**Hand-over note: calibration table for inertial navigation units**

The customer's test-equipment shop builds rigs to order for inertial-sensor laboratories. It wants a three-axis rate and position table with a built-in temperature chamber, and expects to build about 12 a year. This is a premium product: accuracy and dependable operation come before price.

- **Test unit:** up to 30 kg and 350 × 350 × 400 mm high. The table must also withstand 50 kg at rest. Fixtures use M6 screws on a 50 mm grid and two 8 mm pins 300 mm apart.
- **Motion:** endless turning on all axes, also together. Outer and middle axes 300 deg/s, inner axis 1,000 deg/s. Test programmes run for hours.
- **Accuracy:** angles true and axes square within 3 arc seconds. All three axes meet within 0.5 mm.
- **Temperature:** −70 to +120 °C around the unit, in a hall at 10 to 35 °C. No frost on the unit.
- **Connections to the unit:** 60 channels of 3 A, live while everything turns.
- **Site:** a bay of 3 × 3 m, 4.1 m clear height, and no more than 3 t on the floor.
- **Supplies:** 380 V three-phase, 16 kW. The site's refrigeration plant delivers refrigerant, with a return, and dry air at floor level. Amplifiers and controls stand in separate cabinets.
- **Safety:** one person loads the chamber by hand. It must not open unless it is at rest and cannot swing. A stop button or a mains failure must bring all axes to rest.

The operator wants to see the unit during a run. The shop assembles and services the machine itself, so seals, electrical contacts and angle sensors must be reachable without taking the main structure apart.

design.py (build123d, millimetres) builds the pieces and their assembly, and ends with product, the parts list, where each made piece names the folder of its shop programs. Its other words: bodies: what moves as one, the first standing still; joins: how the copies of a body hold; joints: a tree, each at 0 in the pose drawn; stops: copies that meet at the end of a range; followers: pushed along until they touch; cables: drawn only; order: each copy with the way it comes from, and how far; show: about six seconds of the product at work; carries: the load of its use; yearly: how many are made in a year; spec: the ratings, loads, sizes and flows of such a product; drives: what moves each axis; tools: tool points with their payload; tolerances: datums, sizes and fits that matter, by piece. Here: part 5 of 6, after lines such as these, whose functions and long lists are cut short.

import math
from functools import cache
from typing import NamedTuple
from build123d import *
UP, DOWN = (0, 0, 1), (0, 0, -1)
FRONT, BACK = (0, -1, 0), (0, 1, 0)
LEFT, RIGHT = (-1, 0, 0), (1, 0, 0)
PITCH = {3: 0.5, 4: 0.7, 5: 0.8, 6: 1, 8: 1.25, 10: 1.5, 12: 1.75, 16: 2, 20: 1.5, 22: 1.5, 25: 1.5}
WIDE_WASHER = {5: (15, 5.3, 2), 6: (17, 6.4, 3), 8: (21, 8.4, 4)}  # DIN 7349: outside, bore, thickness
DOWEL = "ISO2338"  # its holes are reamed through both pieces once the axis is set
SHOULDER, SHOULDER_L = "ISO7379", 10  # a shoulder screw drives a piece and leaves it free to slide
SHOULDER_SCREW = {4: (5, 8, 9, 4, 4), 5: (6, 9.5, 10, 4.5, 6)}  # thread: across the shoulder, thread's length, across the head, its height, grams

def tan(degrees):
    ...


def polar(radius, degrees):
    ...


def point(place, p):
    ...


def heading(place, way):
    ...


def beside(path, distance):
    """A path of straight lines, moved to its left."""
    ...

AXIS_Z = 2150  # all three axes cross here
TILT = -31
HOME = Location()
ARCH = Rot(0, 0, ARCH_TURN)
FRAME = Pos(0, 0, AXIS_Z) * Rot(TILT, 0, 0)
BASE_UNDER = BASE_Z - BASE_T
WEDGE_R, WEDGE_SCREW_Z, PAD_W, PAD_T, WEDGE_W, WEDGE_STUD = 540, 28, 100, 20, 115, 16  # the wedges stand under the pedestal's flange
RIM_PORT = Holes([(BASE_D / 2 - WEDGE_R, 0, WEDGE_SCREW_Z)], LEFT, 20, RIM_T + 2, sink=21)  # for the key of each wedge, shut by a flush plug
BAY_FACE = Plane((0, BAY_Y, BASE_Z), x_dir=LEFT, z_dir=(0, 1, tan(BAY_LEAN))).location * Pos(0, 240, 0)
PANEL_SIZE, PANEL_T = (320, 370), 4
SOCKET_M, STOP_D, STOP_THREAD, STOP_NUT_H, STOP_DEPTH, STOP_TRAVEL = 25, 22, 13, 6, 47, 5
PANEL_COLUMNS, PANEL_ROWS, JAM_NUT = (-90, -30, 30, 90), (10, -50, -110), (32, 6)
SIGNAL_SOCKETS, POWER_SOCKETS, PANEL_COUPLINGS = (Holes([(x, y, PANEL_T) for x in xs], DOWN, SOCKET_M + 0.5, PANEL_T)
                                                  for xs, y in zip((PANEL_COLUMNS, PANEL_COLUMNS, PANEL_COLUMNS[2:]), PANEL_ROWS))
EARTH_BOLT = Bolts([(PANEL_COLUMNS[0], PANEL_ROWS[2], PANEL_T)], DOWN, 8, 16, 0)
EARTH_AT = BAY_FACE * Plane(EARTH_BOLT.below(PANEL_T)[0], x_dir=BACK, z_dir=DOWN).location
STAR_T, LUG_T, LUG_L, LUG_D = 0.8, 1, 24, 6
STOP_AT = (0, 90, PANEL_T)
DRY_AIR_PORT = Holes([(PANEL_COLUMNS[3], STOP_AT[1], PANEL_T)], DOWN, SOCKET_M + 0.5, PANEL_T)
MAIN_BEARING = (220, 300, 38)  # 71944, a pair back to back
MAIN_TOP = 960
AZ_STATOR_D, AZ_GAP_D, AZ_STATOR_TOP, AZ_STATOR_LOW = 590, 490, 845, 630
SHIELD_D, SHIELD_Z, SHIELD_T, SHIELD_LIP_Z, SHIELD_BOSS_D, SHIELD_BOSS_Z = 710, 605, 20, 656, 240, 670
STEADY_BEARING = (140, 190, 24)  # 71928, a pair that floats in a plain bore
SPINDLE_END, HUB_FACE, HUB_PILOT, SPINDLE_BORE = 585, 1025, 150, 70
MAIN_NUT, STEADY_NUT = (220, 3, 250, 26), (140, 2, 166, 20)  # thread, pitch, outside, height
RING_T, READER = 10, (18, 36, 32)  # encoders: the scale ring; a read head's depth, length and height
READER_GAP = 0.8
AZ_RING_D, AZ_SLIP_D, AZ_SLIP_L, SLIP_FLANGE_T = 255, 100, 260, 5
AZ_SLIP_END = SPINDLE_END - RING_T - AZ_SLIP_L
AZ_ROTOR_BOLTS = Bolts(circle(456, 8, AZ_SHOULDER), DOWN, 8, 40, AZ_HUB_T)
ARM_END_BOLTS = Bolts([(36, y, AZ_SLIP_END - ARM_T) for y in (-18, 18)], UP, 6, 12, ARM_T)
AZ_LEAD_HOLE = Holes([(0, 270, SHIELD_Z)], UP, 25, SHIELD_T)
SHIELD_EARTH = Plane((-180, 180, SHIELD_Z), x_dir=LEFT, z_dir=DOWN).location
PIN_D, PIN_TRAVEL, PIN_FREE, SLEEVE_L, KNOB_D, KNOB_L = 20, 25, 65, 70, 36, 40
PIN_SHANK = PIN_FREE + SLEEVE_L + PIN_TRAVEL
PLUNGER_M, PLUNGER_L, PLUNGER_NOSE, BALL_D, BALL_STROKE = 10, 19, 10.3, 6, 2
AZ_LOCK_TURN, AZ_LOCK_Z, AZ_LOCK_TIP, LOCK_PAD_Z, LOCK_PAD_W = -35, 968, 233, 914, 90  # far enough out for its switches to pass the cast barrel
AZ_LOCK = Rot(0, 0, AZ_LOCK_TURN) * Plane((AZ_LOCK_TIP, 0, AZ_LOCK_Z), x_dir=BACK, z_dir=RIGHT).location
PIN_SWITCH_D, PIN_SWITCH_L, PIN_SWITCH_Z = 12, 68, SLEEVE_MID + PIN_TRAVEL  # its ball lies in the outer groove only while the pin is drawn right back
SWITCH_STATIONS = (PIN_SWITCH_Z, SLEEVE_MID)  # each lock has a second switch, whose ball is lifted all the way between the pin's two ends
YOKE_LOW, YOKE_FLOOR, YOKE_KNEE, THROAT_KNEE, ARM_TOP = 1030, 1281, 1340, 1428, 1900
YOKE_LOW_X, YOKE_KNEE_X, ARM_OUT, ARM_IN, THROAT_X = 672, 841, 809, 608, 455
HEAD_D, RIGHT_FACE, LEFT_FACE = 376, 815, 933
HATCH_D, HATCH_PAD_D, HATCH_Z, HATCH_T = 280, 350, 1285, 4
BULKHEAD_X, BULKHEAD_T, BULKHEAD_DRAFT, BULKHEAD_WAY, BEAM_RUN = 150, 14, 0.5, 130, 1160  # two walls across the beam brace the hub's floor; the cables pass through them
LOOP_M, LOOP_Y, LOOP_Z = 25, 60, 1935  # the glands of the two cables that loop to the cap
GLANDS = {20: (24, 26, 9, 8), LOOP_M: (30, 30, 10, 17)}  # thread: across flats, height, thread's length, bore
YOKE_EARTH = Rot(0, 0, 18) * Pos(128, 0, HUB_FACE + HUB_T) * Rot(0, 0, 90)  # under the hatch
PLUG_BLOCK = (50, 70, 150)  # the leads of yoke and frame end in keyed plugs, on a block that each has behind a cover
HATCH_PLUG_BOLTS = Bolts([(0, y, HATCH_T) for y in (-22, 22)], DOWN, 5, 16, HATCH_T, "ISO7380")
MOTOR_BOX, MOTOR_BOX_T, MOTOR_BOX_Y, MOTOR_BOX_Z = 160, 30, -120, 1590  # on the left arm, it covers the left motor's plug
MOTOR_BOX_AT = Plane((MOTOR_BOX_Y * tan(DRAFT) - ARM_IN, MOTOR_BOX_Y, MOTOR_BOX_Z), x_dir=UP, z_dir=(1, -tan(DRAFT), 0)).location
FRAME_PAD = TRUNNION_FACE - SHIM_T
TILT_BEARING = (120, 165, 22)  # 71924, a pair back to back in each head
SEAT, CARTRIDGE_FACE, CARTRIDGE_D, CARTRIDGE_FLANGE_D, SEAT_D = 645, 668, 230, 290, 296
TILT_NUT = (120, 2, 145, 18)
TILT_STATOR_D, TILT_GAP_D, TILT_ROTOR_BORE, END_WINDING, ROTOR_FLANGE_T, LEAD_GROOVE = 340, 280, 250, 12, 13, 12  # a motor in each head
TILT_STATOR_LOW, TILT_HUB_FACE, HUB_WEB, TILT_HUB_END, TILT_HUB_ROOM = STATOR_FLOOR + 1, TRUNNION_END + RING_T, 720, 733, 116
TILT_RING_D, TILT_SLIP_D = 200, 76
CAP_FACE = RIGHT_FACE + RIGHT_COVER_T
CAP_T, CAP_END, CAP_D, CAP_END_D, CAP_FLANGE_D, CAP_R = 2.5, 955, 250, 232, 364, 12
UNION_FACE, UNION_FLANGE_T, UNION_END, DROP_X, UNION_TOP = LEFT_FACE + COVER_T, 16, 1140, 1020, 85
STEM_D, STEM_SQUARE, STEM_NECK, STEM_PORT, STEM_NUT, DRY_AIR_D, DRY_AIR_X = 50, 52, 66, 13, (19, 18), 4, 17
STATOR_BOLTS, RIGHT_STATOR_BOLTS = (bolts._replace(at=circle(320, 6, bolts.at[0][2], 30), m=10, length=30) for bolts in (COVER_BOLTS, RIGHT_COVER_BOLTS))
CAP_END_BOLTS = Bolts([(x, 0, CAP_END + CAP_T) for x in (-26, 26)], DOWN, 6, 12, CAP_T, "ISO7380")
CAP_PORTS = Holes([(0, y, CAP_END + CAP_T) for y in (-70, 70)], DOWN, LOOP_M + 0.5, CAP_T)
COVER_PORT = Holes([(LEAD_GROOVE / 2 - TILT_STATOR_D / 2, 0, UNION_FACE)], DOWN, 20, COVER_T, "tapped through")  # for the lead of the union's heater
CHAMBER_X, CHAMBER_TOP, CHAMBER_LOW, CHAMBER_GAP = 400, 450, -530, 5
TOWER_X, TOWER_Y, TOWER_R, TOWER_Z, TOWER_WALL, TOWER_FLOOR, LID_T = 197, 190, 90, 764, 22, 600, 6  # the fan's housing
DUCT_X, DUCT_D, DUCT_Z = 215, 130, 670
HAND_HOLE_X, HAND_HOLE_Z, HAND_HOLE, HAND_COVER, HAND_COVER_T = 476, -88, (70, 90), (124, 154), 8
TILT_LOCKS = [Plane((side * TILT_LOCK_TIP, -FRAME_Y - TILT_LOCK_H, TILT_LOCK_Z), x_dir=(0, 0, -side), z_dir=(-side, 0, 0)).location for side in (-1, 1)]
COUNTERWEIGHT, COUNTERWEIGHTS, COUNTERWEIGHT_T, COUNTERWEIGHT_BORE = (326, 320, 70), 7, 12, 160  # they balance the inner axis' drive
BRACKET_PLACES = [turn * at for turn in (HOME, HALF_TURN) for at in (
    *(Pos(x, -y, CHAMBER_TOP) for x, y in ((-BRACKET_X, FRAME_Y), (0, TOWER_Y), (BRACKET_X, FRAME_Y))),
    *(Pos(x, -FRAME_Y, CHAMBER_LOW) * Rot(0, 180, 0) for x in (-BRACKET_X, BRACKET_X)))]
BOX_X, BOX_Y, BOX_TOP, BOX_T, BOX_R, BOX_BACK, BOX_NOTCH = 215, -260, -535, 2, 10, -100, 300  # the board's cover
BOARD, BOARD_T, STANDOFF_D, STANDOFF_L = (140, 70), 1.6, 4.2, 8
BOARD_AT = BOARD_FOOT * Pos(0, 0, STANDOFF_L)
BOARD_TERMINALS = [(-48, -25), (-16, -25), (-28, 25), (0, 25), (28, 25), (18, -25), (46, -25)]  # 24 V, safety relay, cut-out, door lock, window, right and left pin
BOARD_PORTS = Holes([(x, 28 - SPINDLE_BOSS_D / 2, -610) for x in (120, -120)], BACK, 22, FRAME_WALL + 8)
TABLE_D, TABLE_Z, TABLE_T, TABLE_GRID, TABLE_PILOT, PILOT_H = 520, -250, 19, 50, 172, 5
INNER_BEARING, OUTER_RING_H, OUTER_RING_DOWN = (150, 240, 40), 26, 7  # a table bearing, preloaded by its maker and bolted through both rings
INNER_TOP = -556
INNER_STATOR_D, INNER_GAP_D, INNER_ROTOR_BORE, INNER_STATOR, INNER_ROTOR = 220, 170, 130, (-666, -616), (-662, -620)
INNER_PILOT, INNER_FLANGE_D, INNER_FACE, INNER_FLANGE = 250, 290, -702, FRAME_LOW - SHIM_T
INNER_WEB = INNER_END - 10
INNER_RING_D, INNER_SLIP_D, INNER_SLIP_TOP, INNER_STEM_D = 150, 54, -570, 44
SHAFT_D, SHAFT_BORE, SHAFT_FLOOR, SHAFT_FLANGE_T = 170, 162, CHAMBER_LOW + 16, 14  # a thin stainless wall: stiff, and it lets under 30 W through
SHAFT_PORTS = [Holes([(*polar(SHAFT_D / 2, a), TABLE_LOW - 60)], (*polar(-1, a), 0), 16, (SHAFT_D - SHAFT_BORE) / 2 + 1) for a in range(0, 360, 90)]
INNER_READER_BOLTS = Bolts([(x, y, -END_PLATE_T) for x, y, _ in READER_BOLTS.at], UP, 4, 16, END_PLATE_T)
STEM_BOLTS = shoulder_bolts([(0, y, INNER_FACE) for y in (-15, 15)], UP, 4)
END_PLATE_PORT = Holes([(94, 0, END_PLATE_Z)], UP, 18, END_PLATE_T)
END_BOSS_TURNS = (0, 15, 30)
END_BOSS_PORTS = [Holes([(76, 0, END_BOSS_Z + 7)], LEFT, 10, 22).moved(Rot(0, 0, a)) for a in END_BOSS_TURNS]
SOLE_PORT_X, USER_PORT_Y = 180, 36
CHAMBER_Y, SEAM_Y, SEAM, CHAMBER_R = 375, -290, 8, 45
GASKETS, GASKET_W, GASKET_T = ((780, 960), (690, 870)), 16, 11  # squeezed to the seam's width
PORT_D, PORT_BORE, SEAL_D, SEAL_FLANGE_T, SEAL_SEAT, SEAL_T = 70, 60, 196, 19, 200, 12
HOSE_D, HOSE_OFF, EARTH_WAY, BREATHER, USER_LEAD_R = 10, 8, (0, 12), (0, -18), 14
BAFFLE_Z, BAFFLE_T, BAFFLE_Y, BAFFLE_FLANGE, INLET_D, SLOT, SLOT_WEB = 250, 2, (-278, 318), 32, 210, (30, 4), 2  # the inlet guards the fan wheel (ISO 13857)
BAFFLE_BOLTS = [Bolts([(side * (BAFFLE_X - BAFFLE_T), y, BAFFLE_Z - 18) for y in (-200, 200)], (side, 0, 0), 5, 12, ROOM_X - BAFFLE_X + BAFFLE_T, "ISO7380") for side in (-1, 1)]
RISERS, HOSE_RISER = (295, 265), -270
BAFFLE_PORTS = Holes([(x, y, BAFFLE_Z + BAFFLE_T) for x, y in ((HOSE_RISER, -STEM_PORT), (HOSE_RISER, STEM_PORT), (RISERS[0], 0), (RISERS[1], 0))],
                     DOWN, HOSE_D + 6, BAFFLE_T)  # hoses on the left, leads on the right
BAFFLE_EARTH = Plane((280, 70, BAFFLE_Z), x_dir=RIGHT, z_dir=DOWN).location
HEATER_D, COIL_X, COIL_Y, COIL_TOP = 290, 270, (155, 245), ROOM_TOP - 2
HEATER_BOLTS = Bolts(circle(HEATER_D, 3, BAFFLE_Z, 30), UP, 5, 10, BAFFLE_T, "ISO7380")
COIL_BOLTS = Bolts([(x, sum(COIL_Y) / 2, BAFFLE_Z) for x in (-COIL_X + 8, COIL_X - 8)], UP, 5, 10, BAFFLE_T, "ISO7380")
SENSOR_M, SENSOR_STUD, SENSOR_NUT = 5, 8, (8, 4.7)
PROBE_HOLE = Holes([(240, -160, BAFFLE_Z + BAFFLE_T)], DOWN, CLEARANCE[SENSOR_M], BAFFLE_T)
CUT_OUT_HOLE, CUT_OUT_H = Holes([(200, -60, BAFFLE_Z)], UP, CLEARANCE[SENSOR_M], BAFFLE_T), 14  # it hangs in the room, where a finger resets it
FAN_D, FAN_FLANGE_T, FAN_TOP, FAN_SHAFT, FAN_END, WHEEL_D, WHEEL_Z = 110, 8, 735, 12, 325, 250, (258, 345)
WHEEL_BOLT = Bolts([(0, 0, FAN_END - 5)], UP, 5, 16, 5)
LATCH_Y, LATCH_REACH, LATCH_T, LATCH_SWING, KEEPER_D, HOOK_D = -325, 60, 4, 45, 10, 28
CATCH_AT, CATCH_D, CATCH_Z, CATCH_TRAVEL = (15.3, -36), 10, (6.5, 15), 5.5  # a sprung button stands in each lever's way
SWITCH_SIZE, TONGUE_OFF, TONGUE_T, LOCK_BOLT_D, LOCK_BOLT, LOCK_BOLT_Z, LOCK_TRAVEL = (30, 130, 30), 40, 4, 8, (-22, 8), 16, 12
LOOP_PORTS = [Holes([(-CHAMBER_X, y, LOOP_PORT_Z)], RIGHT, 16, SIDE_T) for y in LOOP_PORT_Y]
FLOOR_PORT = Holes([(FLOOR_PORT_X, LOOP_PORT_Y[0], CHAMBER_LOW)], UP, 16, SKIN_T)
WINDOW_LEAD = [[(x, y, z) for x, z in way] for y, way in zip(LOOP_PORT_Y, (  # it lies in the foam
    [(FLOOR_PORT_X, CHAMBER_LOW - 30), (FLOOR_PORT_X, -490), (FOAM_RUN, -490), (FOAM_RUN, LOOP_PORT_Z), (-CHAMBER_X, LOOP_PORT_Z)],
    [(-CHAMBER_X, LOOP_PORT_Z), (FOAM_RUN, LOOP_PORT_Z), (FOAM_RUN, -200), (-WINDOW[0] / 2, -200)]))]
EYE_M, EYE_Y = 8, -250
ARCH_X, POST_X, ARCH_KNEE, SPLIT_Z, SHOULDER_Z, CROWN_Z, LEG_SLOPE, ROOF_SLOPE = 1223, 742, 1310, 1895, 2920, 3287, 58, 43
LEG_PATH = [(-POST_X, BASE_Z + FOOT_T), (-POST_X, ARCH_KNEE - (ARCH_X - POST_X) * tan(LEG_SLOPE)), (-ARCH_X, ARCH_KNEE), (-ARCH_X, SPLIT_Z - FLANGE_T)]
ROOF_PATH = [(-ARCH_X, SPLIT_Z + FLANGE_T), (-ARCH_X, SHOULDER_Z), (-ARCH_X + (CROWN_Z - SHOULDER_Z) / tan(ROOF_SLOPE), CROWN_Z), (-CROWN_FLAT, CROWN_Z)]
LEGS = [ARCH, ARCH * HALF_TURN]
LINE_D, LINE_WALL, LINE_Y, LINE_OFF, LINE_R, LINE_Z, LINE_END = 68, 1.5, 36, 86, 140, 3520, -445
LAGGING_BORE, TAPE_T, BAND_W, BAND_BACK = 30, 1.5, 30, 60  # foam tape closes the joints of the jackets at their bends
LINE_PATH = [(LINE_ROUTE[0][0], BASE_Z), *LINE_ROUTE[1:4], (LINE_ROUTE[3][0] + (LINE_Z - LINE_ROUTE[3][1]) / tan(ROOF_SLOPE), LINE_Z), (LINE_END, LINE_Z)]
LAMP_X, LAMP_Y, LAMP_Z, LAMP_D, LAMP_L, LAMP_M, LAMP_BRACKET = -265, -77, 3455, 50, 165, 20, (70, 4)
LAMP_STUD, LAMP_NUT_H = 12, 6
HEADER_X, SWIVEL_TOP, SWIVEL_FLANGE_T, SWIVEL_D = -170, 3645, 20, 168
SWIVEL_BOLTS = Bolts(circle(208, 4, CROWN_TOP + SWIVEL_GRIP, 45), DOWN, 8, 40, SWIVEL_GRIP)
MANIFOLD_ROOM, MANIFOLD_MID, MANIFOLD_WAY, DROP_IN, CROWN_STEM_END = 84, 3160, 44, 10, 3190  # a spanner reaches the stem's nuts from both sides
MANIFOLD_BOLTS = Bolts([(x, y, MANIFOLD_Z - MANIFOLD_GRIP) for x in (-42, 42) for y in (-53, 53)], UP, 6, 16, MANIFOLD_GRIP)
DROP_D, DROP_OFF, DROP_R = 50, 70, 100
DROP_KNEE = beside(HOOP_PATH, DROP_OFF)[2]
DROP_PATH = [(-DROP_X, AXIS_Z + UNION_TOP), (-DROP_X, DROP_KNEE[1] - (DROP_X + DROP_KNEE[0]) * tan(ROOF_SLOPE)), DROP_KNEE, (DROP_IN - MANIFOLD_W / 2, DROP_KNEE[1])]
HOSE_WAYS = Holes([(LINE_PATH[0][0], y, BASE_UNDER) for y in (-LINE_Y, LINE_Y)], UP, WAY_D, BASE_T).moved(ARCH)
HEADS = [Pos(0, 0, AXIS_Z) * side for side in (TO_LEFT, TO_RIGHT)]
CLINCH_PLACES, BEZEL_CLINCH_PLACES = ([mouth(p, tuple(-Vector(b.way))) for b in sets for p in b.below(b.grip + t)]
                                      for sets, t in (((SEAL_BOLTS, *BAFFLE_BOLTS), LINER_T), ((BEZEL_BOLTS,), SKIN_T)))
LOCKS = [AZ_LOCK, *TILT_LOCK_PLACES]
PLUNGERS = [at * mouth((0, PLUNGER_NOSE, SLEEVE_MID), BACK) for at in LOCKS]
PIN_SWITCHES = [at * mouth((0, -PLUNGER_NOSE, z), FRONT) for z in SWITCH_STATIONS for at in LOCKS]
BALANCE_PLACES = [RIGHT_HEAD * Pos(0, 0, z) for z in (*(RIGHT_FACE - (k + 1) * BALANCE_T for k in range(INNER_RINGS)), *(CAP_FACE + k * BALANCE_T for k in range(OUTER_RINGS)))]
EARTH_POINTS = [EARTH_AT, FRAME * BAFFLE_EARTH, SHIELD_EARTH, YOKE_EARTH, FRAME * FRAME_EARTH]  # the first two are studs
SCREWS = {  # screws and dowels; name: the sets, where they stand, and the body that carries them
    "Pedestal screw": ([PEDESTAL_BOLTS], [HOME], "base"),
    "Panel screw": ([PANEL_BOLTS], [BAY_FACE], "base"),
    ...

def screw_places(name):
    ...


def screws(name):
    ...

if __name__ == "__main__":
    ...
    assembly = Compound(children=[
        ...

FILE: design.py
        *screws("Door leaf screw"),  # Door leaf screw
        *screws("Latch screw"),  # Latch screw
        *screws("Door tongue screw"),  # Door tongue screw
        *screws("Bezel screw"),  # Bezel screw
    ])


# ================================================================ the product
S235, DC01, C45, CRMO, IRON = "mild steel S235", "steel DC01", "steel C45", "alloy steel 42CrMo4", "cast iron"
STAINLESS, SHEET_AL, BAR_AL = "stainless steel 304", "aluminium 5052-H32", "aluminium 6061-T6"
CAST_AL = "aluminium A356"
CREAM, SILVER, DECK_GREY, WHITE, LINE_GREY, DARK, BLACK = (f"{colour} paint" for colour in ("#d6d2c4", "#cfcfd2", "#c4c0ba", "#ececec", "#a4a4a8", "#3a3a3c", "#161616"))
BLACKENED, BRIGHT = "blackened steel", "steel"
LAMINATE = ("phenolic laminate", "#7a5a2e plastic")
SILICONE = ("silicone", "#b5532a plastic")
A2 = {"material": STAINLESS, "finish": STAINLESS}

MADE = {  # name: copies, material, finish
    "Base plate": (1, S235, DECK_GREY), "Base rim": (1, S235, WHITE), "Base ring": (1, S235, DECK_GREY), "Base rib": (6, S235, DECK_GREY), "Levelling pad": (6, S235, DECK_GREY),
    "Pedestal": (1, IRON, CREAM), "Connector panel": (1, STAINLESS, STAINLESS),
    "Azimuth housing": (1, IRON, CREAM), "Azimuth retainer": (1, S235, BLACKENED), "Azimuth spindle": (1, CRMO, BRIGHT), "Azimuth rotor hub": (1, S235, BLACKENED),
    "End shield": (1, IRON, DARK), "Torque arm": (1, S235, "zinc steel"), "Azimuth spacer": (1, S235, BRIGHT),
    "Azimuth lock sleeve": (1, C45, BLACKENED), "Tilt lock sleeve": (2, C45, BLACKENED), "Stow pin": (3, CRMO, BLACKENED), "Socket block": (1, C45, BLACKENED),
    "Socket bush": (2, CRMO, BLACKENED), "Lock shim": (2, STAINLESS, STAINLESS),
    "Yoke": (1, CAST_AL, CREAM), "Labyrinth ring": (1, S235, BLACKENED), "Yoke hatch": (1, SHEET_AL, CREAM),
    "Tilt cartridge": (2, C45, BLACKENED), "Tilt spacer": (1, S235, BRIGHT), "Tilt retainer": (1, S235, BLACKENED), "Trunnion": (2, CRMO, BRIGHT),
    "Trunnion shim": (2, S235, BRIGHT), "Right head cover": (1, S235, CREAM), "Balance ring": (len(BALANCE_PLACES), S235, "zinc steel"),
    "Union drive disc": (2, *LAMINATE),
    "Tilt rotor hub": (2, C45, BLACKENED), "Head cover": (1, BAR_AL, CREAM), "Slip ring cap": (1, "aluminium 1050-H14", BLACK),
    "Middle frame": (1, CAST_AL, CREAM), "Fan housing lid": (1, SHEET_AL, CREAM), "Counterweight": (COUNTERWEIGHTS, S235, "zinc steel"), "Weight carrier": (2, BAR_AL, DARK),
    "Trim weight": (2, S235, DARK),
    "Hand hole cover": (2, BAR_AL, CREAM), "Name plate": (1, STAINLESS, STAINLESS), "Chamber bracket": (10, STAINLESS, STAINLESS),
    "Board cover": (1, SHEET_AL, SILVER), "Interlock board": (1, "FR4", "green plastic"), "Bottom cover": (1, SHEET_AL, SILVER), "Spindle cap": (1, SHEET_AL, BLACK),
    "Inner cartridge": (1, C45, BLACKENED), "Inner shim": (1, S235, BRIGHT), "Inner spindle": (1, STAINLESS, STAINLESS), "Inner rotor hub": (1, C45, BLACKENED),
    "End plate": (1, BAR_AL, "aluminium"),
    "Insulating shaft": (1, STAINLESS, STAINLESS), "Shaft plug": (1, *SILICONE), "Table": (1, STAINLESS, STAINLESS),
    "Chamber shell": (1, DC01, SILVER), "Left chamber side": (1, DC01, SILVER), "Right chamber side": (1, DC01, SILVER), "Nut plate": (12, S235, SILVER),
    "Eye nut plate": (4, S235, SILVER), "Hinge bar": (2, S235, SILVER), "Keeper strip": (1, S235, SILVER), "Latch strip": (1, S235, SILVER), "Back weight": (1, S235, SILVER),
    "Liner": (1, STAINLESS, STAINLESS), "Liner side": (2, STAINLESS, STAINLESS), "Breaker frame": (2, *LAMINATE), "Union plug": (1, *SILICONE),
    "Port bush": (3, *LAMINATE), "Port plug": (1, *SILICONE), "Fan plug": (1, *SILICONE), "Seal housing": (1, *LAMINATE), "Baffle": (1, STAINLESS, STAINLESS),
    "Door skin": (1, DC01, SILVER), "Left door edge": (1, DC01, SILVER), "Right door edge": (1, DC01, SILVER), "Door liner": (1, STAINLESS, STAINLESS),
    "Window bezel": (1, SHEET_AL, BLACK),
    "Leg foot": (2, S235, CREAM), "Leg gusset": (4, S235, CREAM), "Gusset cap": (2, S235, CREAM), "Leg post": (2, S235, CREAM), "Lower flange": (2, S235, CREAM),
    "Upper flange": (2, S235, CREAM), "Crown boss": (1, S235, CREAM), "Crown shim": (1, STAINLESS, STAINLESS),
    **{f"{side} {member}": (1, S235, CREAM) for side in ("Left", "Right")
       for member in ("leg diagonal", "leg upright", "arch upright", "arch rafter", "arch beam", "turning rafter")},
    "Lagged line": (2, STAINLESS, LINE_GREY), "Line saddle": (7, "rubber EPDM", "black rubber"), "Line strap": (7, STAINLESS, STAINLESS), "Line post": (1, S235, BLACK),
    "Lamp bracket": (1, S235, BLACK),
    "Turning arch foot": (2, S235, CREAM), "Turning arch leg": (2, S235, CREAM), "Turning arch beam": (1, S235, CREAM), "Manifold seat": (1, S235, CREAM),
    "Manifold": (1, BAR_AL, "#77787c paint"), "Manifold cover": (2, SHEET_AL, "#77787c paint"),
    "Turning line": (1, STAINLESS, LINE_GREY), "Turning saddle": (1, "rubber EPDM", "black rubber"), "Turning strap": (1, STAINLESS, STAINLESS),
    "Seal retainer": (1, STAINLESS, STAINLESS),
}


def unit(count, name, finish, grams, material="steel", threads=()):
    return count, {"bought": name, "finish": finish, "material": material, "grams": grams, **({"threads": list(threads)} if threads else {})}


def springy(row):
    return row[0], {**row[1], "flexible": True}

def male(d, top, end):
    return [{"male": True, "d": d, "pitch": PITCH[d], "from": [0, 0, top], "to": [0, 0, end]}]


def female(bolts):
    h = bolts.tapped()
    return [{"male": False, "d": h.d, "pitch": PITCH[h.d], "from": list(p), "to": list(Vector(p) + Vector(h.way) * h.depth)} for p in h.at]


def bearing(name, count, number, size, grams):
    title = f"angular contact ball bearing {number} ACD/P4, {size[0]} x {size[1]} x {size[2]}, sealed, matched back to back"
    return {f"{name} bearing {ring} ring": unit(count, title, BRIGHT, grams / 2, "bearing steel 100Cr6") for ring in ("outer", "inner")}


def nut(count, size, grams):
    thread, pitch, _, height = size
    return unit(count, f"precision lock nut M{thread}x{pitch} with locking pins", BLACKENED, grams,
                threads=[{"male": False, "d": thread, "pitch": pitch, "from": [0, 0, 0], "to": [0, 0, height]}])


def rubber(count, port, grams, material="rubber EPDM"):
    return springy(unit(count, f"rubber grommet for a {port.d} mm hole, {port.d} x {0.75 * port.d:g}, {port.depth:g} mm panel", "black rubber", grams, material))


def jam_nut(count, m, height, grams, material, finish):
    return unit(count, f"lock nut M{m}x{PITCH[m]}, {material}", finish, grams, material, [{"male": False, "d": m, "pitch": PITCH[m], "from": [0, 0, 0], "to": [0, 0, height]}])


def washer(count, bolts, grams):
    return unit(count, "thick wide washer DIN 7349 M{}, {} x {} x {}".format(bolts.m, *WIDE_WASHER[bolts.m]), STAINLESS, grams, STAINLESS)


AZ_MOTOR = "frameless torque motor 590 x 215, 1350 N m, 3000 N m peak, 380 V 16 A, with winding thermistors"
TILT_MOTOR = "frameless torque motor 340 x 244, 550 N m, 1470 N m peak, 380 V 10 A, with winding thermistors"
RIGHT_TILT_MOTOR = "frameless torque motor 340 x 126, 255 N m, 680 N m peak, 380 V 5 A, with winding thermistors"
INNER_MOTOR = "frameless torque motor 220 x 50, 35 N m, 90 N m peak, 380 V 2.5 A, with winding thermistors"
AZ_SLIP, TILT_SLIP, INNER_SLIP = (f"slip ring {d}, gold on gold, {ways}" for d, ways in (
    (AZ_SLIP_D, "130 ways of 3 A and 14 of 30 A"), (TILT_SLIP_D, "110 ways of 3 A and 8 of 20 A"), (INNER_SLIP_D, "64 ways of 3 A")))
TILT_UNION, CROWN_UNION = (f"three-passage rotary union for refrigerant and dry air, {kind}, 25 bar, vacuum-jacketed stem, seal heater 24 V 30 W with thermostat and thermal fuse"
                           for kind in ("side port", "lagged header"))
TABLE_BEARING = "axial angular contact ball bearing for rotary tables {} x {} x {}, sealed, preloaded, 9 kN m/mrad".format(*INNER_BEARING)
FAN = "oven fan motor 220 V 120 W 1400 rpm, long shaft with heat break"
STOP = "emergency stop button 22 mm, 40 mm head, twist release, 2 NC, for a 4 mm panel"
PLUNGER = "ball plunger M10 x 19, slot, steel, 20 to 40 N"
HINGE, LATCH = "heavy oven door hinge 80 x 68 x 6, stainless, with stop lug for 100 degrees", "oven door hook latch with lever, draws in, with sprung safety catch"
SWITCH = "guard-locking safety switch with tongue, 2 NC, locked by spring, released by solenoid 24 V 8 W"
PIN_SWITCH = "ball plunger limit switch M10, 2 NC with positive opening and 1 NO, 24 V"
SIGNAL_SOCKET, POWER_SOCKET, TABLE_SOCKET = (f"circular socket M25x1.5, {ways}, keyed" for ways in ("55 ways of 3 A", "8 ways, 500 V 35 A", "19 ways of 3 A, -70 to +150 C"))
FOAM = "two-part PIR foam resin 45 kg/m3, -180 to +140 C, poured in place"
TAPE = "self-adhesive foam lagging tape 50 x 1.5, wound on"

BOUGHT = {
    "Levelling wedge": unit(6, "levelling wedge 115 x 115 x 68 with M16 stud, 10 mm hexagon socket and non-slip pad, 40 kN", DARK, 6000, IRON,
                            male(WEDGE_STUD, BASE_UNDER - 3, BASE_UNDER - PAD_T)),
    "Rim plug": unit(6, f"flush silicone blanking plug for a {RIM_PORT.d} hole", "#ececec plastic", 2.2, "silicone"),
    **{f"{name} socket": unit(4, title, "#4d5238 paint", 60, "aluminium", male(SOCKET_M, 0, -22))
       for name, title in (("Signal", SIGNAL_SOCKET), ("Power", POWER_SOCKET), ("Table", TABLE_SOCKET))},
    "Panel nut": jam_nut(11, SOCKET_M, JAM_NUT[1], 20, "brass", "nickel"),
    "Refrigerant coupling": unit(2, "self-sealing refrigerant bulkhead coupling M25x1.5, 12 bore", "brass", 210, "brass", male(SOCKET_M, 0, -22)),
    "Dry air coupling": unit(1, "bulkhead coupling for dry air M25x1.5, with filter", "brass", 210, "brass", male(SOCKET_M, 0, -22)),
    "Earth lock washer": unit(5, "serrated lock washer DIN 6798 A 8.4", "zinc steel", 0.7), "Earth lug": unit(5, "crimp ring lug M8 for 6 mm2", "tin", 3.5, "copper"),
    "Earth nut": (2, {"bought": f"ISO4032 M{EARTH_BOLT.m}", **A2}), "Sensor nut": (2, {"bought": f"ISO4032 M{SENSOR_M}", **A2}),
    "Stop button body": unit(1, STOP, "black plastic", 14, "PA6", male(STOP_D, -0.5, -STOP_THREAD)), "Stop button head": unit(1, STOP, "red plastic", 20, "PA6"),
    "Stop button nut": unit(1, STOP, "grey plastic", 3, "PA6", [{"male": False, "d": STOP_D, "pitch": PITCH[STOP_D], "from": [0, 0, -PANEL_T],
                                                                 "to": [0, 0, -PANEL_T - STOP_NUT_H]}]),
    "Stop button contacts": unit(1, STOP, "grey plastic", 28, "PA6"),
    **bearing("Main", 2, 71944, MAIN_BEARING, 7200), **bearing("Steady", 2, 71928, STEADY_BEARING, 1650),
    **bearing("Tilt", 4, 71924, TILT_BEARING, 1150), **{f"Table bearing {ring} ring": unit(1, TABLE_BEARING, BRIGHT, grams, "bearing steel 100Cr6")
                                                        for ring, grams in (("outer", 2600), ("inner", 3000))},
    "Main lock nut": nut(1, MAIN_NUT, 2200), "Steady lock nut": nut(1, STEADY_NUT, 950), "Tilt lock nut": nut(2, TILT_NUT, 700),
    "Azimuth stator": unit(1, AZ_MOTOR, "#8a4a24 paint", 125000), "Azimuth rotor": unit(1, AZ_MOTOR, BRIGHT, 57000, threads=female(AZ_ROTOR_BOLTS)),
    "Tilt stator": unit(1, TILT_MOTOR, "#8a4a24 paint", 45600, threads=female(STATOR_BOLTS)), "Tilt rotor": unit(1, TILT_MOTOR, BRIGHT, 21000),
    "Right tilt stator": unit(1, RIGHT_TILT_MOTOR, "#8a4a24 paint", 23500, threads=female(RIGHT_STATOR_BOLTS)), "Right tilt rotor": unit(1, RIGHT_TILT_MOTOR, BRIGHT, 10500),
    "Inner stator": unit(1, INNER_MOTOR, "#8a4a24 paint", 5000), "Inner rotor": unit(1, INNER_MOTOR, BRIGHT, 2900),
    "Azimuth encoder ring": unit(1, f"absolute angle encoder ring {AZ_RING_D} on its hub, 32 bit", STAINLESS, 2400, STAINLESS),
    "Tilt encoder ring": unit(1, f"absolute angle encoder ring {TILT_RING_D} on its hub, 32 bit", STAINLESS, 1500, STAINLESS),
    "Inner encoder ring": unit(1, f"absolute angle encoder ring {INNER_RING_D} on its hub, 32 bit", STAINLESS, 850, STAINLESS),
    "Encoder read head": unit(4, "absolute encoder read head 5 V 250 mA, BiSS-C", "black plastic", 45, "aluminium"),
    "Inner read head": unit(2, "absolute encoder read head 5 V 250 mA, BiSS-C, tapped M4", "black plastic", 45, "aluminium", female(INNER_READER_BOLTS)),
    "Plug block": unit(2, "modular connector block with keyed plugs, 130 ways of 3 A and 14 of 30 A", "grey plastic", 700, "PA6", female(HATCH_PLUG_BOLTS)),
    "Motor plug box": unit(1, "die-cast box 160 x 160 x 30 with keyed motor plug, 500 V 30 A", CREAM, 950, "aluminium"),
    "Azimuth slip ring rotor": unit(1, AZ_SLIP, "aluminium", 2200, "aluminium"),
    "Azimuth slip ring stator": unit(1, AZ_SLIP, "aluminium", 2600, "aluminium", female(ARM_END_BOLTS)),
    "Tilt slip ring rotor": unit(1, TILT_SLIP, "aluminium", 1300, "aluminium"), "Tilt slip ring stator": unit(1, TILT_SLIP, "aluminium", 1600, "aluminium", female(CAP_END_BOLTS)),
    "Inner slip ring case": unit(1, INNER_SLIP, "aluminium", 350, "aluminium"), "Inner slip ring stem": unit(1, INNER_SLIP, "aluminium", 450, "aluminium", female(STEM_BOLTS)),
    "Pin clip": springy(unit(3, "shaft circlip DIN 471 20 x 1.2, groove 19 x 1.3", BLACKENED, 1.308, "spring steel")),
    "Ball plunger": unit(3, PLUNGER, BLACKENED, 8.89, threads=male(PLUNGER_M, -PLUNGER_L, 0)), "Plunger ball": unit(3, PLUNGER, BRIGHT, 0.883),
    "Pin switch": unit(6, PIN_SWITCH, STAINLESS, 40, STAINLESS, male(PLUNGER_M, -PLUNGER_L, 0)), "Pin switch ball": unit(6, PIN_SWITCH, BRIGHT, 0.883),
    "Hose grommet": rubber(2, HOSE_WAYS, 12), "Loop grommet": rubber(2, LOOP_PORTS[0], 1.5), "Floor grommet": rubber(1, FLOOR_PORT, 1.4),
    "Baffle grommet": rubber(4, BAFFLE_PORTS, 1.4, "silicone"), "Shaft grommet": rubber(4, SHAFT_PORTS[0], 1.7, "silicone"),
    "Cable gland": unit(2, "cable gland M20x1.5 for 7 to 13", "black plastic", 12, "PA6", male(LAMP_M, 0, -GLANDS[LAMP_M][2])),
    "Loop gland": unit(4, "cable gland M25x1.5 for 9 to 17", "black plastic", 18, "PA6", male(LOOP_M, 0, -GLANDS[LOOP_M][2])),
    "Gland nut": jam_nut(2, LOOP_M, JAM_NUT[1], 2.7, "PA6", "black plastic"),
    "Manifold washer": washer(4, MANIFOLD_BOLTS, 4.6), "Crown union washer": washer(4, SWIVEL_BOLTS, 9.2),
    "Drive disc washer": (8, {"bought": "ISO7089 M6"}), "Baffle washer": washer(4, BAFFLE_BOLTS[0], 2.4),
    "Tilt union housing": unit(1, TILT_UNION, BLACK, 9000, "aluminium"), "Tilt union stem": unit(1, TILT_UNION, STAINLESS, 6500, STAINLESS),
    "Crown union housing": unit(1, CROWN_UNION, BLACK, 22000, "aluminium"),
    "Crown union stem": unit(1, CROWN_UNION, STAINLESS, 4000, STAINLESS),
    "Foam sleeve": unit(2, f"elastomer pipe lagging 70 x {LAGGING_BORE}, cut to length", "black rubber", 60, "foam"),
    "Line lagging": unit(2, FOAM, "#d9c98a plastic", 480, "foam"), "Turning lagging": unit(1, FOAM, "#d9c98a plastic", 80, "foam"),
    "Line band": unit(2, TAPE, "black rubber", 1, "foam"), "Line cuff": unit(2, TAPE, "black rubber", 4, "foam"),
    "Signal tower": unit(1, "LED signal tower 50, three lenses and buzzer, 24 V 5 W, M20 stud", "#58c878 plastic", 260, "PC", male(LAMP_M, 0, -LAMP_STUD)),
    "Signal tower nut": jam_nut(1, LAMP_M, LAMP_NUT_H, 13, "brass", "nickel"),
    "Board standoff": (4, {"bought": f"STANDOFF M3x{STANDOFF_L}"}),
    "Clinch nut": (12, {"bought": "CLINCH M5", "material": "stainless steel 420", "finish": STAINLESS}),  # the hardened kind, made for stainless sheet
    "Shaft heater": unit(1, "self-adhesive silicone heater mat 24 V 40 W with thermostat and thermal fuse", "#b5532a plastic", 45, "silicone"),
    "Eye bolt": unit(4, "eye bolt DIN 580 M8", BLACKENED, 55, threads=male(EYE_M, 0, -13)),
    "Chamber insulation": unit(1, FOAM, "#d9c98a plastic", 8500, "foam"), "Door insulation": unit(1, FOAM, "#d9c98a plastic", 2400, "foam"),
    "Heater": unit(1, "tubular ring heater 220 V 3000 W, three turns on posts, with thermal fuse", STAINLESS, 1300, STAINLESS, female(HEATER_BOLTS)),
    "Evaporator": unit(1, "finned evaporator 540 x 116 x 90 with blanking plates, three rows of copper tube with capillary, 2.5 kW", "copper", 4400, "copper", female(COIL_BOLTS)),
    "Thermometer": unit(1, "four-wire Pt100 air probe, M5", STAINLESS, 15, STAINLESS, male(SENSOR_M, 0, -SENSOR_STUD)),
    "Thermal cut-out": unit(1, "bimetal thermal cut-out 135 C, manual reset, M5 stud", STAINLESS, 12, STAINLESS, male(SENSOR_M, 0, -SENSOR_STUD)),
    "Fan motor": unit(1, FAN, DARK, 5200), "Fan motor shaft": unit(1, FAN, STAINLESS, 350, STAINLESS, female(WHEEL_BOLT)),
    "Fan wheel": unit(1, "stainless centrifugal fan wheel 250 x 87", STAINLESS, 1200, STAINLESS),
    "Shaft seal": unit(1, f"rotary shaft seal {SHAFT_D} x {SEAL_SEAT} x {SEAL_T}, sprung lip of filled PTFE for dry running, -80 to +200 C", "#3a3a3c plastic", 140, "PTFE"),
    **{f"{name} gasket": unit(1, f"silicone door gasket, hollow D-profile {GASKET_W} x {GASKET_T} with foot, vulcanised to a frame {w} x {h}", "#b5532a plastic", grams, "silicone")
       for name, (w, h), grams in zip(("Outer", "Inner"), GASKETS, (290, 260))},
    "Window": unit(1, "heated five-pane chamber window 279 x 369 x 78, 24 V 30 W", "#15171a plastic", 6500, "glass"),
    "Hinge fixed leaf": unit(3, HINGE, BLACKENED, 210, STAINLESS), "Hinge door leaf": unit(3, HINGE, BLACKENED, 150, STAINLESS),
    "Latch base": unit(2, LATCH, BLACKENED, 110), "Latch lever": unit(2, LATCH, BLACKENED, 160), "Latch keeper": unit(2, "keeper for an oven door hook latch", BLACKENED, 70),
    "Latch catch": unit(2, LATCH, BRIGHT, 5),
    "Door switch": unit(1, SWITCH, "black plastic", 260, "PA6"), "Door switch bolt": unit(1, SWITCH, BRIGHT, 12), "Door switch tongue": unit(1, SWITCH, BLACKENED, 80),
}
IN_THE_CHAMBER = ("Seal housing screw", "Baffle screw", "Baffle earth screw", "Plenum screw", "Fan wheel screw", "Insulating shaft screw", "Table screw", "Shaft dowel", "Table dowel")


def screw_kind(name):
    """The drives reverse all day, so all screws have thread lock, but for those that conduct to earth."""
    bolts = SCREWS[name][0][0]
    if bolts.head == SHOULDER:
        shoulder, *_, grams = SHOULDER_SCREW[bolts.m]
        return {"bought": f"shoulder screw {shoulder} x {SHOULDER_L}, M{bolts.m}, 12.9, thread lock", "finish": BLACKENED, "material": "alloy steel 12.9", "grams": grams,
                "threads": male(bolts.m, -SHOULDER_L, -bolts.length)}
    return {"bought": f"{bolts.head} {'M' * (bolts.head != DOWEL)}{bolts.m}x{bolts.length}" + " thread lock" * ("earth" not in name.lower() and bolts.head != DOWEL),
            **(A2 if name in IN_THE_CHAMBER else {})}


SCREW_KINDS = {name: (len(screw_places(name)), screw_kind(name)) for name in SCREWS}
COUNTS = {name: row[0] for table in (MADE, BOUGHT, SCREW_KINDS) for name, row in table.items()}


def every(*names):
    """All copies of these pieces; the name of a copy or of a group stands for itself."""
    return [copy for name in names for copy in ([f"{name}-{k + 1}" for k in range(COUNTS[name])] if name in COUNTS else [name])]


def body(name, *pieces):
    return every(*pieces, *(screw_name for screw_name, row in SCREWS.items() if row[2] == name))


def joined(how, *pairs):
    return [[a, b, how] for first, second in pairs for a in every(first) for b in every(second)]


def chain(how, *names):
    return joined(how, *zip(names, names[1:]))


def put(names, way=UP, travel=100, place=HOME):
    return {"put": every(*([names] if isinstance(names, str) else names)), "from": list(heading(place, way)), "travel": travel}


def carry(names, place, *moves):
    return {"put": every(*([names] if isinstance(names, str) else names)), "path": [list(heading(place, move)) for move in moves]}


def group(name, *steps):
    return {"group": name, "steps": list(steps)}


def drive(name, first=0, last=None):
    """The steps that put these screws in, one for each way that they point."""
    ways = {}
    for copy, at in list(zip(every(name), screw_places(name)))[first:last]:
        ways.setdefault(tuple(round(v, 6) + 0 for v in heading(at, UP)), []).append(copy)
    return [put(names, way, SCREWS[name][0][0].length + 5) for way, names in ways.items()]


def fit(name, places, way=UP, travel=100):
    """One step for each copy, along an axis of its own place."""
    return [put(copy, way, travel, at) for copy, at in zip(every(name), places)]


def rings(name, k):
    return [f"{name} bearing {ring} ring-{k}" for ring in ("outer", "inner")]


def earthed(k, *more):
    return [put(f"Earth {name}-{k}", UP, 20, EARTH_POINTS[k - 1]) for name in ("lock washer", "lug", *more)]


def pin_switch(k):
    return put([f"Pin switch-{k}", f"Pin switch ball-{k}"], DOWN, 80, PIN_SWITCHES[k - 1])


def stow_lock(k, sleeve, *more):
    at = LOCKS[k - 1]
    return group(f"stow lock {k}", put(sleeve), put(f"Stow pin-{k}", UP, PIN_SHANK, at), put(f"Pin clip-{k}", DOWN, PIN_FREE + 5, at),
                 put([f"Ball plunger-{k}", f"Plunger ball-{k}"], BACK, 25, at), *more)


def poured(*names):
    return {"put": every(*names), "in_place": "poured"}


def wound(name):
    return {"put": every(name), "in_place": "wound"}


def leg(k, side):
    at = LEGS[k - 1]
    return group(f"{side} leg", put(f"Leg foot-{k}"), put(f"Leg post-{k}"), put(every("Leg gusset")[2 * k - 2:2 * k], RIGHT, 150, at), put(f"Gusset cap-{k}"),
                 put(f"{side} leg diagonal"), put(f"{side} leg upright"), put(f"Lower flange-{k}"))


def share(name, k):
    """The steps for those of these screws that belong to head k."""
    count = COUNTS[name] // 2
    return drive(name, count * (k - 1), count * k)


def tilt_head(k):
    at, reach = HEADS[k - 1], LEFT_FACE - FRAME_PAD + 20
    return [put(f"Trunnion shim-{k}", UP, reach, at), put(f"Trunnion-{k}", UP, reach, at), *share("Trunnion screw", k), *share("Trunnion dowel", k),
            put(f"Tilt cartridge-{k}", UP, reach, at), *[put("Tilt spacer", UP, reach, at)] * (at is HEADS[1]), put(rings("Tilt", 2 * k - 1), UP, reach, at),
            put(rings("Tilt", 2 * k), UP, reach, at), put(f"Tilt lock nut-{k}", UP, reach, at), *share("Tilt cartridge screw", k), *share("Tilt cartridge dowel", k)]


def tilt_motor(k, stator_name, rotor_name):
    """The stator goes in first, with its lead; the rotor follows on a guide mandrel."""
    at, reach = HEADS[k - 1], LEFT_FACE - TILT_STATOR_LOW + 20
    return [put(f"Tilt rotor hub-{k}", UP, reach, at), *share("Tilt hub screw", k), put(stator_name, UP, reach, at), put(rotor_name, UP, reach, at), *share("Tilt rotor screw", k)]


def hinge(name, on, moves, place, way, **more):
    return {"name": name, "type": "hinge", "on": on, "moves": moves, "at": list(place.position), "axis": list(heading(place, way)), **more}


def slide(name, on, place, way, travel, **more):
    return {"name": name, "type": "slide", "on": on, "moves": name, "at": list(place.position), "axis": list(heading(place, way)), "range": travel, **more}


def fits(position, datums, *features, square=()):
    """features: a point on a round face, and its class. square: points on faces that are held as closely as the position."""
    return {"general": "ISO 2768-mK", "datums": [list(p) for p in datums],
            "features": [*({"at": list(p), "size": size, "position": position, "ra": 0.8} for p, size in features), *({"at": list(p), "place": position / 2} for p in square)]}


PINS = [("azimuth", "base", "Azimuth lock sleeve-1", {}), ("left", "frame", "Tilt lock sleeve-1", {"after": {"tilt": -TILT}}),
        ("right", "frame", "Tilt lock sleeve-2", {"after": {"tilt": -TILT}})]
LATCH_NAMES = ("upper latch", "lower latch")
CATCH_NAMES = ("upper catch", "lower catch")
STOWED = {"tilt": -TILT, "azimuth pin": PIN_TRAVEL, "left pin": PIN_TRAVEL, "right pin": PIN_TRAVEL}
UNLOCKED = {"door bolt": LOCK_TRAVEL, **{name: CATCH_TRAVEL for name in CATCH_NAMES}}
UNLATCHED = {name: LATCH_SWING for name in LATCH_NAMES}
BALLS = [(f"{name} {kind}", on, f"{piece}-{k}", f"Stow pin-{k}", at) for kind, piece, places in (("ball", "Plunger ball", PLUNGERS), ("switch", "Pin switch ball", PIN_SWITCHES))
         for k, ((name, on, *_), at) in enumerate(zip(PINS, places), 1)]
BALLS += [(f"{name} home switch", on, f"Pin switch ball-{k + 3}", f"Stow pin-{k}", PIN_SWITCHES[k + 2]) for k, (name, on, *_) in enumerate(PINS, 1)]
CHAMBER_NUT_PLATES, BEAM_NUT_PLATES = every("Nut plate")[:len(BRACKET_PLACES)], every("Nut plate")[len(BRACKET_PLACES):]
LINER_NUTS, BEZEL_NUTS = every("Clinch nut")[:len(CLINCH_PLACES)], every("Clinch nut")[len(CLINCH_PLACES):]
DISC_WASHERS = every("Drive disc washer")[:4], every("Drive disc washer")[4:]
OUT_OF_DOOR = (0, -2 * CHAMBER_Y, 0)
TABLE_CENTRE = point(FRAME, (0, 0, TABLE_Z))
MAIN_SEAT, TRUNNION_SEAT, CARTRIDGE_SEAT, INNER_SPINDLE_SEAT = ((d / 2, 0, z - 20) for d, z in (
    (MAIN_BEARING[0], MAIN_TOP), (TILT_BEARING[0], CARTRIDGE_FACE), (TILT_BEARING[1], CARTRIDGE_FACE), (INNER_BEARING[0], INNER_TOP)))
PAYLOAD, PROOF_LOAD = 30, 50  # kg


def lead(d, on, corners, place=HOME, finish="black rubber"):
    """A cable or hose along straight runs, bent at four diameters, or at a corner's fourth figure, where there is room. on: its body, or the two that it hangs between."""
    radii = [(*p, 4 * d)[3] for p in corners[1:-1]]
    corners = [Vector(point(place, p[:3])) for p in corners]
    runs = [b - a for a, b in zip(corners, corners[1:])]
    room = [run.length * (0.98 if k in (0, len(runs) - 1) else 0.49) for k, run in enumerate(runs)]
    through = [(corners[0], runs[0])]
    for k, (before, after, radius) in enumerate(zip(runs, runs[1:], radii)):
        back = min(max(radius * tan(before.get_angle(after) / 2), d), room[k], room[k + 1])
        through += [(corners[k + 1] - before.normalized() * back, before), (corners[k + 1] + after.normalized() * back, after)]
    through.append((corners[-1], runs[-1]))
    first, second = (on, on) if isinstance(on, str) else on
    return {"d": d, "finish": finish, "through": [[first if 2 * k < len(through) else second, list(p), list(way.normalized())] for k, (p, way) in enumerate(through)]}


def earth_wire(on, k, way, place=HOME, reach=2):
    """Along a way, and straight into the lug of earth point k."""
    end = [point(EARTH_POINTS[k - 1], (0, y, STAR_T + LUG_D / 2)) for y in (reach * LUG_L, LUG_L)]
    return lead(5, on, [*(point(place, p) for p in way), *end], finish="#9bbf2e plastic")


def on_arch(path, y=0, *radius):
    return [(*point(ARCH, (x, y, z)), *radius) for x, z in path]


def behind(holes, k, depth):
    """From the inner end of a socket on the panel, straight in."""
    x, y, _ = holes.at[k]
    return [point(BAY_FACE, (x, y, PANEL_T - z)) for z in (22, depth)]


def up_the_arm(side, y):
    """From the yoke's plug block through its beam into an arm."""
    return [(side * PLUG_BLOCK[0] / 2, y / 5, BEAM_RUN), (side * ARM_IN, y, BEAM_RUN), (side * ARM_RUN, y, THROAT_KNEE)]


def to_motor_box(x, *via):
    return [*via, *(point(MOTOR_BOX_AT, (x, 0, z)) for z in (ARM_IN - ARM_RUN, MOTOR_BOX_T - 3))]


def down_the_frame(y, x):
    """From the frame's plug block down its right side into its lower beam."""
    return [(SIDE_RUN + x, y, z) for z in (PLUG_LOW, SOLE_RUN)]


def under_the_sole(y, port_y=None):
    return [*down_the_frame(y, -20 if port_y is None else -12), *((SOLE_PORT_X, port_y or y, z) for z in (SOLE_RUN, PAN_RUN))]


def into_the_chamber(y, z):
    """From the frame's plug block to the right port's plug."""
    return [(SIDE_RUN - 15, y, PLUG_TOP), (SIDE_RUN - 15, y, z)]


def into_the_plenum(riser, y, high):
    x, z = RISERS[riser], (HOSE_OFF, -HOSE_OFF)[riser]
    return [*into_the_chamber(y, z), (x, y, z, 3.2 * HOSE_D), (x, y, high)]


def to_terminal(k, *via):
    x, y = BOARD_TERMINALS[k]
    return [*via, *(point(BOARD_AT, (x, y * reach, BOARD_T + 4)) for reach in (2.6, 1.15))]


FLOOR_RUN, ARM_RUN, SIDE_RUN, PLENUM_RUN, LOOP_X = 20, 705, 475, 310, 1050  # where the cables lie
SOLE_RUN, PAN_RUN, TILT_SLIP_FACE = BOARD_PORTS.at[0][2], END_BOSS_PORTS[0].at[0][2], TILT_HUB_END - 2
PLUG_LOW, PLUG_TOP, GROOVE_RUN = HAND_HOLE_Z - PLUG_BLOCK[1] / 2, HAND_HOLE_Z + PLUG_BLOCK[1] / 2, AXIS_Z + COVER_PORT.at[0][0]
BOARD_WAY, LEFT_BOARD_WAY = ([(x, y, SOLE_RUN) for y in (-50, -190)] for x, _, _ in BOARD_PORTS.at)
SWITCH_ENDS = [point(lock, (0, -PLUNGER_NOSE - PIN_SWITCH_L, PIN_SWITCH_Z)) for lock in (AZ_LOCK, *TILT_LOCKS)]
SWITCH_LINKS = [[point(lock, (0, -PLUNGER_NOSE - PIN_SWITCH_L - y, SWITCH_STATIONS[k])) for k, y in ((1, 0), (1, 25), (0, 25), (0, 0))] for lock in (AZ_LOCK, *TILT_LOCKS)]
AZ_READER_Y, TILT_READER_Y, INNER_READER_Y = (d / 2 + READER_GAP + READER[0] / 2 for d in (AZ_RING_D, TILT_RING_D, INNER_RING_D))
MOTOR_PORT_X, PROBE_TOP, CUT_OUT_RUN = END_PLATE_PORT.at[0][0], BAFFLE_Z + BAFFLE_T + 16, BAFFLE_Z - CUT_OUT_H / 2

# Supply rails, all from the control cabinet through the panel's sockets. Its drives, braking resistors, safety relay, contactors, fuses, 30 mA residual-current breaker
# and supplies stand there, and so do the operator's stop and reset buttons and the guard lock of the fence that the site puts round the machine:
#   380 V 3-phase servo drives on one DC link, 40 A: azimuth motor (power 1, 16 A, 35 A peak); the two tilt motors, which share their torque (power 2, azimuth slip ring;
#       left 10 A, 27 A peak; right 5 A, 13 A peak); inner motor (power 3, azimuth and tilt slip rings, 2.5 A, 7 A peak). Each lead carries its earth, and power 1 and 3 their
#       motor's thermistor pair; the tilt motors' pairs go by signal 2.
#   220 V chamber controller, fused 16 A: heater (13.6 A) and fan motor (0.6 A), each on ways of its own, by power 4 and both slip rings. Both lie behind a contactor
#       whose coil the thermal cut-out and the safety relay break; a current monitor in the fan's line lets the heater on only while the fan runs.
#       The controller pauses the heater at the drives' peaks.
#   Earth: power 1 to the panel's stud and the end shield; by a ring of its own in each slip ring to the yoke, the middle frame and the chamber's baffle.
#   24 V in four branches, each fused 3 A: interlock board (signal 2 and both slip rings), and from it the door lock's solenoid and the window's heater; shaft heater
#       (all three slip rings); tilt union's seal heater (azimuth slip ring, left arm); signal tower and crown union's seal heater (signal 1, inside the left leg).
#   Safety, two channels with cross-fault test and manual reset: stop buttons and the azimuth pin's switches (signal 1); door lock and the tilt pins' switches
#       (signal 2, through the board). An open channel brakes all axes at full torque, within a second, and then opens the drives' two contactors; without mains
#       the contactors' back contacts put the motors on the braking resistors. The door's solenoid gets current only at standstill, and only with all three pins home:
#       at each lock it runs through the first switch's NO contact (the pin has left its outer end) and the second's NC contact (the pin is at an end).
#       The azimuth lock's two contacts lie in the release that the cabinet sends to the board.
#       So the door opens only on a pinned yoke and frame, and no drive starts with a pin in or the door unlocked.
#   5 V, 2 A: two read heads on each axis, to the drives' BiSS inputs (azimuth: signal 1; tilt and inner: signal 2); the Pt100 goes to the chamber controller by signal 2.
#   60 user ways of 3 A: signal 3 and 4, all three slip rings, four sockets on the table.
# Refrigerant, supply and return: couplings, lagged lines, crown union, manifold, turning line, tilt union, evaporator.
# Dry air with a frost point of -73 C takes the same way, and purges the chamber, so that no water forms in it.
CABLES = [
    lead(16, "base", [*behind(POWER_SOCKETS, 0, 200), (*AZ_LEAD_HOLE.at[0][:2], 450), (*AZ_LEAD_HOLE.at[0][:2], AZ_STATOR_LOW)]),
    *[lead(6, "base", [*behind(SIGNAL_SOCKETS, 0, 200), (90, y, 360), (0, y, 480), (0, y, SHIELD_Z - READER[2])]) for y in (AZ_READER_Y, -AZ_READER_Y)],
    *[lead(12, "base", [*behind(row, k, 200), (x, 200, z), (x, y, z), (x, y, AZ_SLIP_END)])
      for row, x in ((POWER_SOCKETS, 6), (SIGNAL_SOCKETS, -22)) for k, y, z in ((1, 24, 260), (2, 0, 240), (3, -24, 220))],
    lead(5, "base", [*behind(SIGNAL_SOCKETS, 0, 160), (330, 250, 400), *((*polar(400, AZ_LOCK_TURN), z) for z in (480, 760)), (*SWITCH_ENDS[0][:2], 830), SWITCH_ENDS[0]]),
    lead(3, "base", SWITCH_LINKS[0]),
    lead(5, "base", [*(point(BAY_FACE, (0, STOP_AT[1], z)) for z in (PANEL_T - STOP_DEPTH, -90)), *behind(SIGNAL_SOCKETS, 0, 94)[::-1]]),
    earth_wire("base", 1, [*behind(POWER_SOCKETS, 0, 80), point(EARTH_AT, (0, 2.5 * LUG_L, 76))], reach=2.5),
    earth_wire("base", 3, [*behind(POWER_SOCKETS, 0, 140), point(SHIELD_EARTH, (0, 2.5 * LUG_L, 150))], reach=2.5),
    lead(7, "base", [*behind(SIGNAL_SOCKETS, 0, 120), (60, 230, 220), (60, 230, FLOOR_RUN),
                     *on_arch([(-400, FLOOR_RUN), (-POST_X, FLOOR_RUN), *LEG_PATH[1:3], *ROOF_PATH[1:3], (LAMP_X - 70, CROWN_Z), (LAMP_X - 70, LAMP_Z), (LAMP_X, LAMP_Z)]),
                     point(ARCH, (LAMP_X, LAMP_Y + LAMP_STUD, LAMP_Z))]),
    lead(5, "base", [(LAMP_X, LAMP_Y + LAMP_STUD, LAMP_Z), (LAMP_X, -30, LAMP_Z), (-200, -30, 3390), (-130, -110, 3390), (100, -110, 3390), (100, -32, 3390)], ARCH),
    *[lead(d, "base", [*behind(port, k, reach), (*behind(port, k, reach)[1][:2], FLOOR_RUN), *on_arch([(-400, FLOOR_RUN), (LINE_PATH[0][0], FLOOR_RUN)], y, 80),
                       *on_arch(LINE_PATH[1:-1], y, LINE_R), *on_arch([(HEADER_X, LINE_Z)], y)])
      for d, port, k, reach, y in ((20, PANEL_COUPLINGS, 0, 420, -LINE_Y), (20, PANEL_COUPLINGS, 1, 420, LINE_Y), (DRY_AIR_D, DRY_AIR_PORT, 0, 470, -LINE_Y - 12))],

    *[lead(d, "yoke", [(*at, SPINDLE_END - RING_T), (*at, HATCH_Z - PLUG_BLOCK[2])]) for d, at in ((18, (12, -12)), (18, (12, 12)), (14, (-16, 0)))],
    *[lead(15, "yoke", [*up_the_arm(1, y), (ARM_RUN, y, LOOP_Z), (LOOP_X - 120, y, LOOP_Z), (LOOP_X, cap_y, LOOP_Z + 90), (LOOP_X, cap_y, AXIS_Z),
                        (CAP_END - 50, cap_y, AXIS_Z), (CAP_FACE + 20, math.copysign(TILT_SLIP_D / 2, y), AXIS_Z)])
      for y, (_, cap_y, _) in zip((-LOOP_Y, LOOP_Y), CAP_PORTS.at)],
    lead(10, "yoke", to_motor_box(-7, *up_the_arm(-1, MOTOR_BOX_Y))),
    lead(10, "yoke", to_motor_box(7, (-ARM_RUN, 0, GROOVE_RUN + LEAD_GROOVE / 2), (-ARM_RUN, 0, ARM_TOP), (-ARM_RUN, MOTOR_BOX_Y, MOTOR_BOX_Z + 120))),
    lead(10, "yoke", [*up_the_arm(1, 0), (ARM_RUN, 0, GROOVE_RUN + LEAD_GROOVE / 2)]),
    lead(7, "yoke", [*up_the_arm(-1, 30), (-ARM_RUN - 12, 0, ARM_TOP), (-ARM_RUN - 12, 0, GROOVE_RUN), (-DROP_X + 15, 0, GROOVE_RUN), (-DROP_X + 15, 0, AXIS_Z - UNION_TOP)]),
    *[lead(6, "yoke", [*up_the_arm(1, y), (CARTRIDGE_FACE + READER[2] / 2, y, ARM_TOP), (CARTRIDGE_FACE + READER[2] / 2, y, AXIS_Z - READER[1] / 2)])
      for y in (-TILT_READER_Y, TILT_READER_Y)],
    earth_wire("yoke", 4, [(-4, 0, SPINDLE_END - RING_T), (-4, 0, HUB_FACE + 85), point(YOKE_EARTH, (0, 85, 50))]),
    *[lead(14, "yoke", [*((x, 7.5 * side, z, DROP_R) for x, z in (*DROP_PATH[:-1], (0, DROP_KNEE[1]))), (0, side * STEM_PORT, CROWN_STEM_END - STEM_NUT[1])])
      for side in (-1, 1)],
    lead(DRY_AIR_D, "yoke", [*((x, 0, z, DROP_R - 10) for x, z in beside(DROP_PATH, -10)[:-1]), (DRY_AIR_X, 0, DROP_KNEE[1] - 10, 30), (DRY_AIR_X, 0, CROWN_STEM_END)]),

    *[lead(14, "frame", [(TILT_SLIP_FACE, y, 0), (SIDE_RUN + 15, y, 0), (SIDE_RUN + 15, y, PLUG_TOP)], FRAME) for y in (-15, 0, 15)],
    lead(6, "frame", [*under_the_sole(0), (MOTOR_PORT_X, 0, PAN_RUN, 18), (MOTOR_PORT_X, 0, INNER_STATOR[0])], FRAME),
    *[lead(4, "frame", [*under_the_sole(5 * side), (MOTOR_PORT_X, 5 * side, PAN_RUN), (MOTOR_PORT_X, 5 * side, INNER_WEB), (70, 68 * side, INNER_WEB),
                        (READER[1] / 2, INNER_READER_Y * side, INNER_WEB)], FRAME)
      for side in (-1, 1)],
    *[lead(4, "frame", [*under_the_sole(12 + 5 * k, USER_PORT_Y + 6 * (k - 1)), (*polar(112, max(a, 8)), PAN_RUN), (*polar(86, a), PAN_RUN), (*polar(5 * k - 5, a), PAN_RUN),
                        (*polar(5 * k - 5, a), INNER_FACE)], FRAME)
      for k, a in enumerate(END_BOSS_TURNS)],  # the user ways, as three flat cables
    earth_wire("frame", 5, [*under_the_sole(-9.5), (SOLE_PORT_X, -36, PAN_RUN)], FRAME, 1.6),
    lead(6, "frame", to_terminal(0, *down_the_frame(-16, -8), *BOARD_WAY), FRAME),
    lead(5, "frame", to_terminal(1, *down_the_frame(-22, 0), *BOARD_WAY), FRAME),
    lead(6, "frame", [(SIDE_RUN, 30, PLUG_TOP), (SIDE_RUN, 30, 525), (DUCT_X, 0, 525), (DUCT_X, 0, DUCT_Z - 20), (169, 0, DUCT_Z + 20),
                      (169, 0, TOWER_Z - 12), (50, 0, TOWER_Z - 12), (20, 0, FAN_TOP)], FRAME),
    lead(HOSE_D, "frame", [*into_the_plenum(1, 0, PLENUM_RUN - 3), (HEATER_D / 2 + 4, 0, PLENUM_RUN - 3)], FRAME),
    earth_wire("frame", 2, [*into_the_chamber(EARTH_WAY[1], 0), (BAFFLE_EARTH.position.X, EARTH_WAY[1], 0)], FRAME, (BAFFLE_EARTH.position.Y - EARTH_WAY[1]) / LUG_L),
    lead(4, "frame", [*into_the_plenum(0, -2.5, PLENUM_RUN), *[(*PROBE_HOLE.at[0][:2], z) for z in (PLENUM_RUN, PROBE_TOP)]], FRAME),
    lead(4, "frame", to_terminal(2, *[(x, CUT_OUT_HOLE.at[0][1], CUT_OUT_RUN) for x in (CUT_OUT_HOLE.at[0][0] + 8.5, RISERS[0])], (RISERS[0], -40, 80), (RISERS[0], 2.5, HOSE_OFF),
                                 (SIDE_RUN - 35, 2.5, HOSE_OFF), (SIDE_RUN - 35, -12, SOLE_RUN), *BOARD_WAY), FRAME),
    *[lead(5, "frame", to_terminal(k, (x, y, z), (x, -45, z), (x, -45, SOLE_RUN), *way), FRAME) for k, (x, y, z), way in zip((6, 5), SWITCH_ENDS[1:], (LEFT_BOARD_WAY, BOARD_WAY))],
    *[lead(3, "frame", link, FRAME) for link in SWITCH_LINKS[1:]],
    lead(4, "frame", to_terminal(3, (CHAMBER_X + 12, SEAM_Y + 20, -56), (CHAMBER_X + 12, SEAM_Y + 20, -150), (CHAMBER_X + 12, -230, -250),
                                 (CHAMBER_X + 12, -230, CHAMBER_LOW - 25), (BOX_X + 70, -230, CHAMBER_LOW - 25),
                                 (BOX_X + 25, -230, CHAMBER_LOW - 2.5), (BOX_X - 30, -230, CHAMBER_LOW - 2.5)), FRAME),
    lead(6, "frame", to_terminal(4, *WINDOW_LEAD[0][::-1]), FRAME),
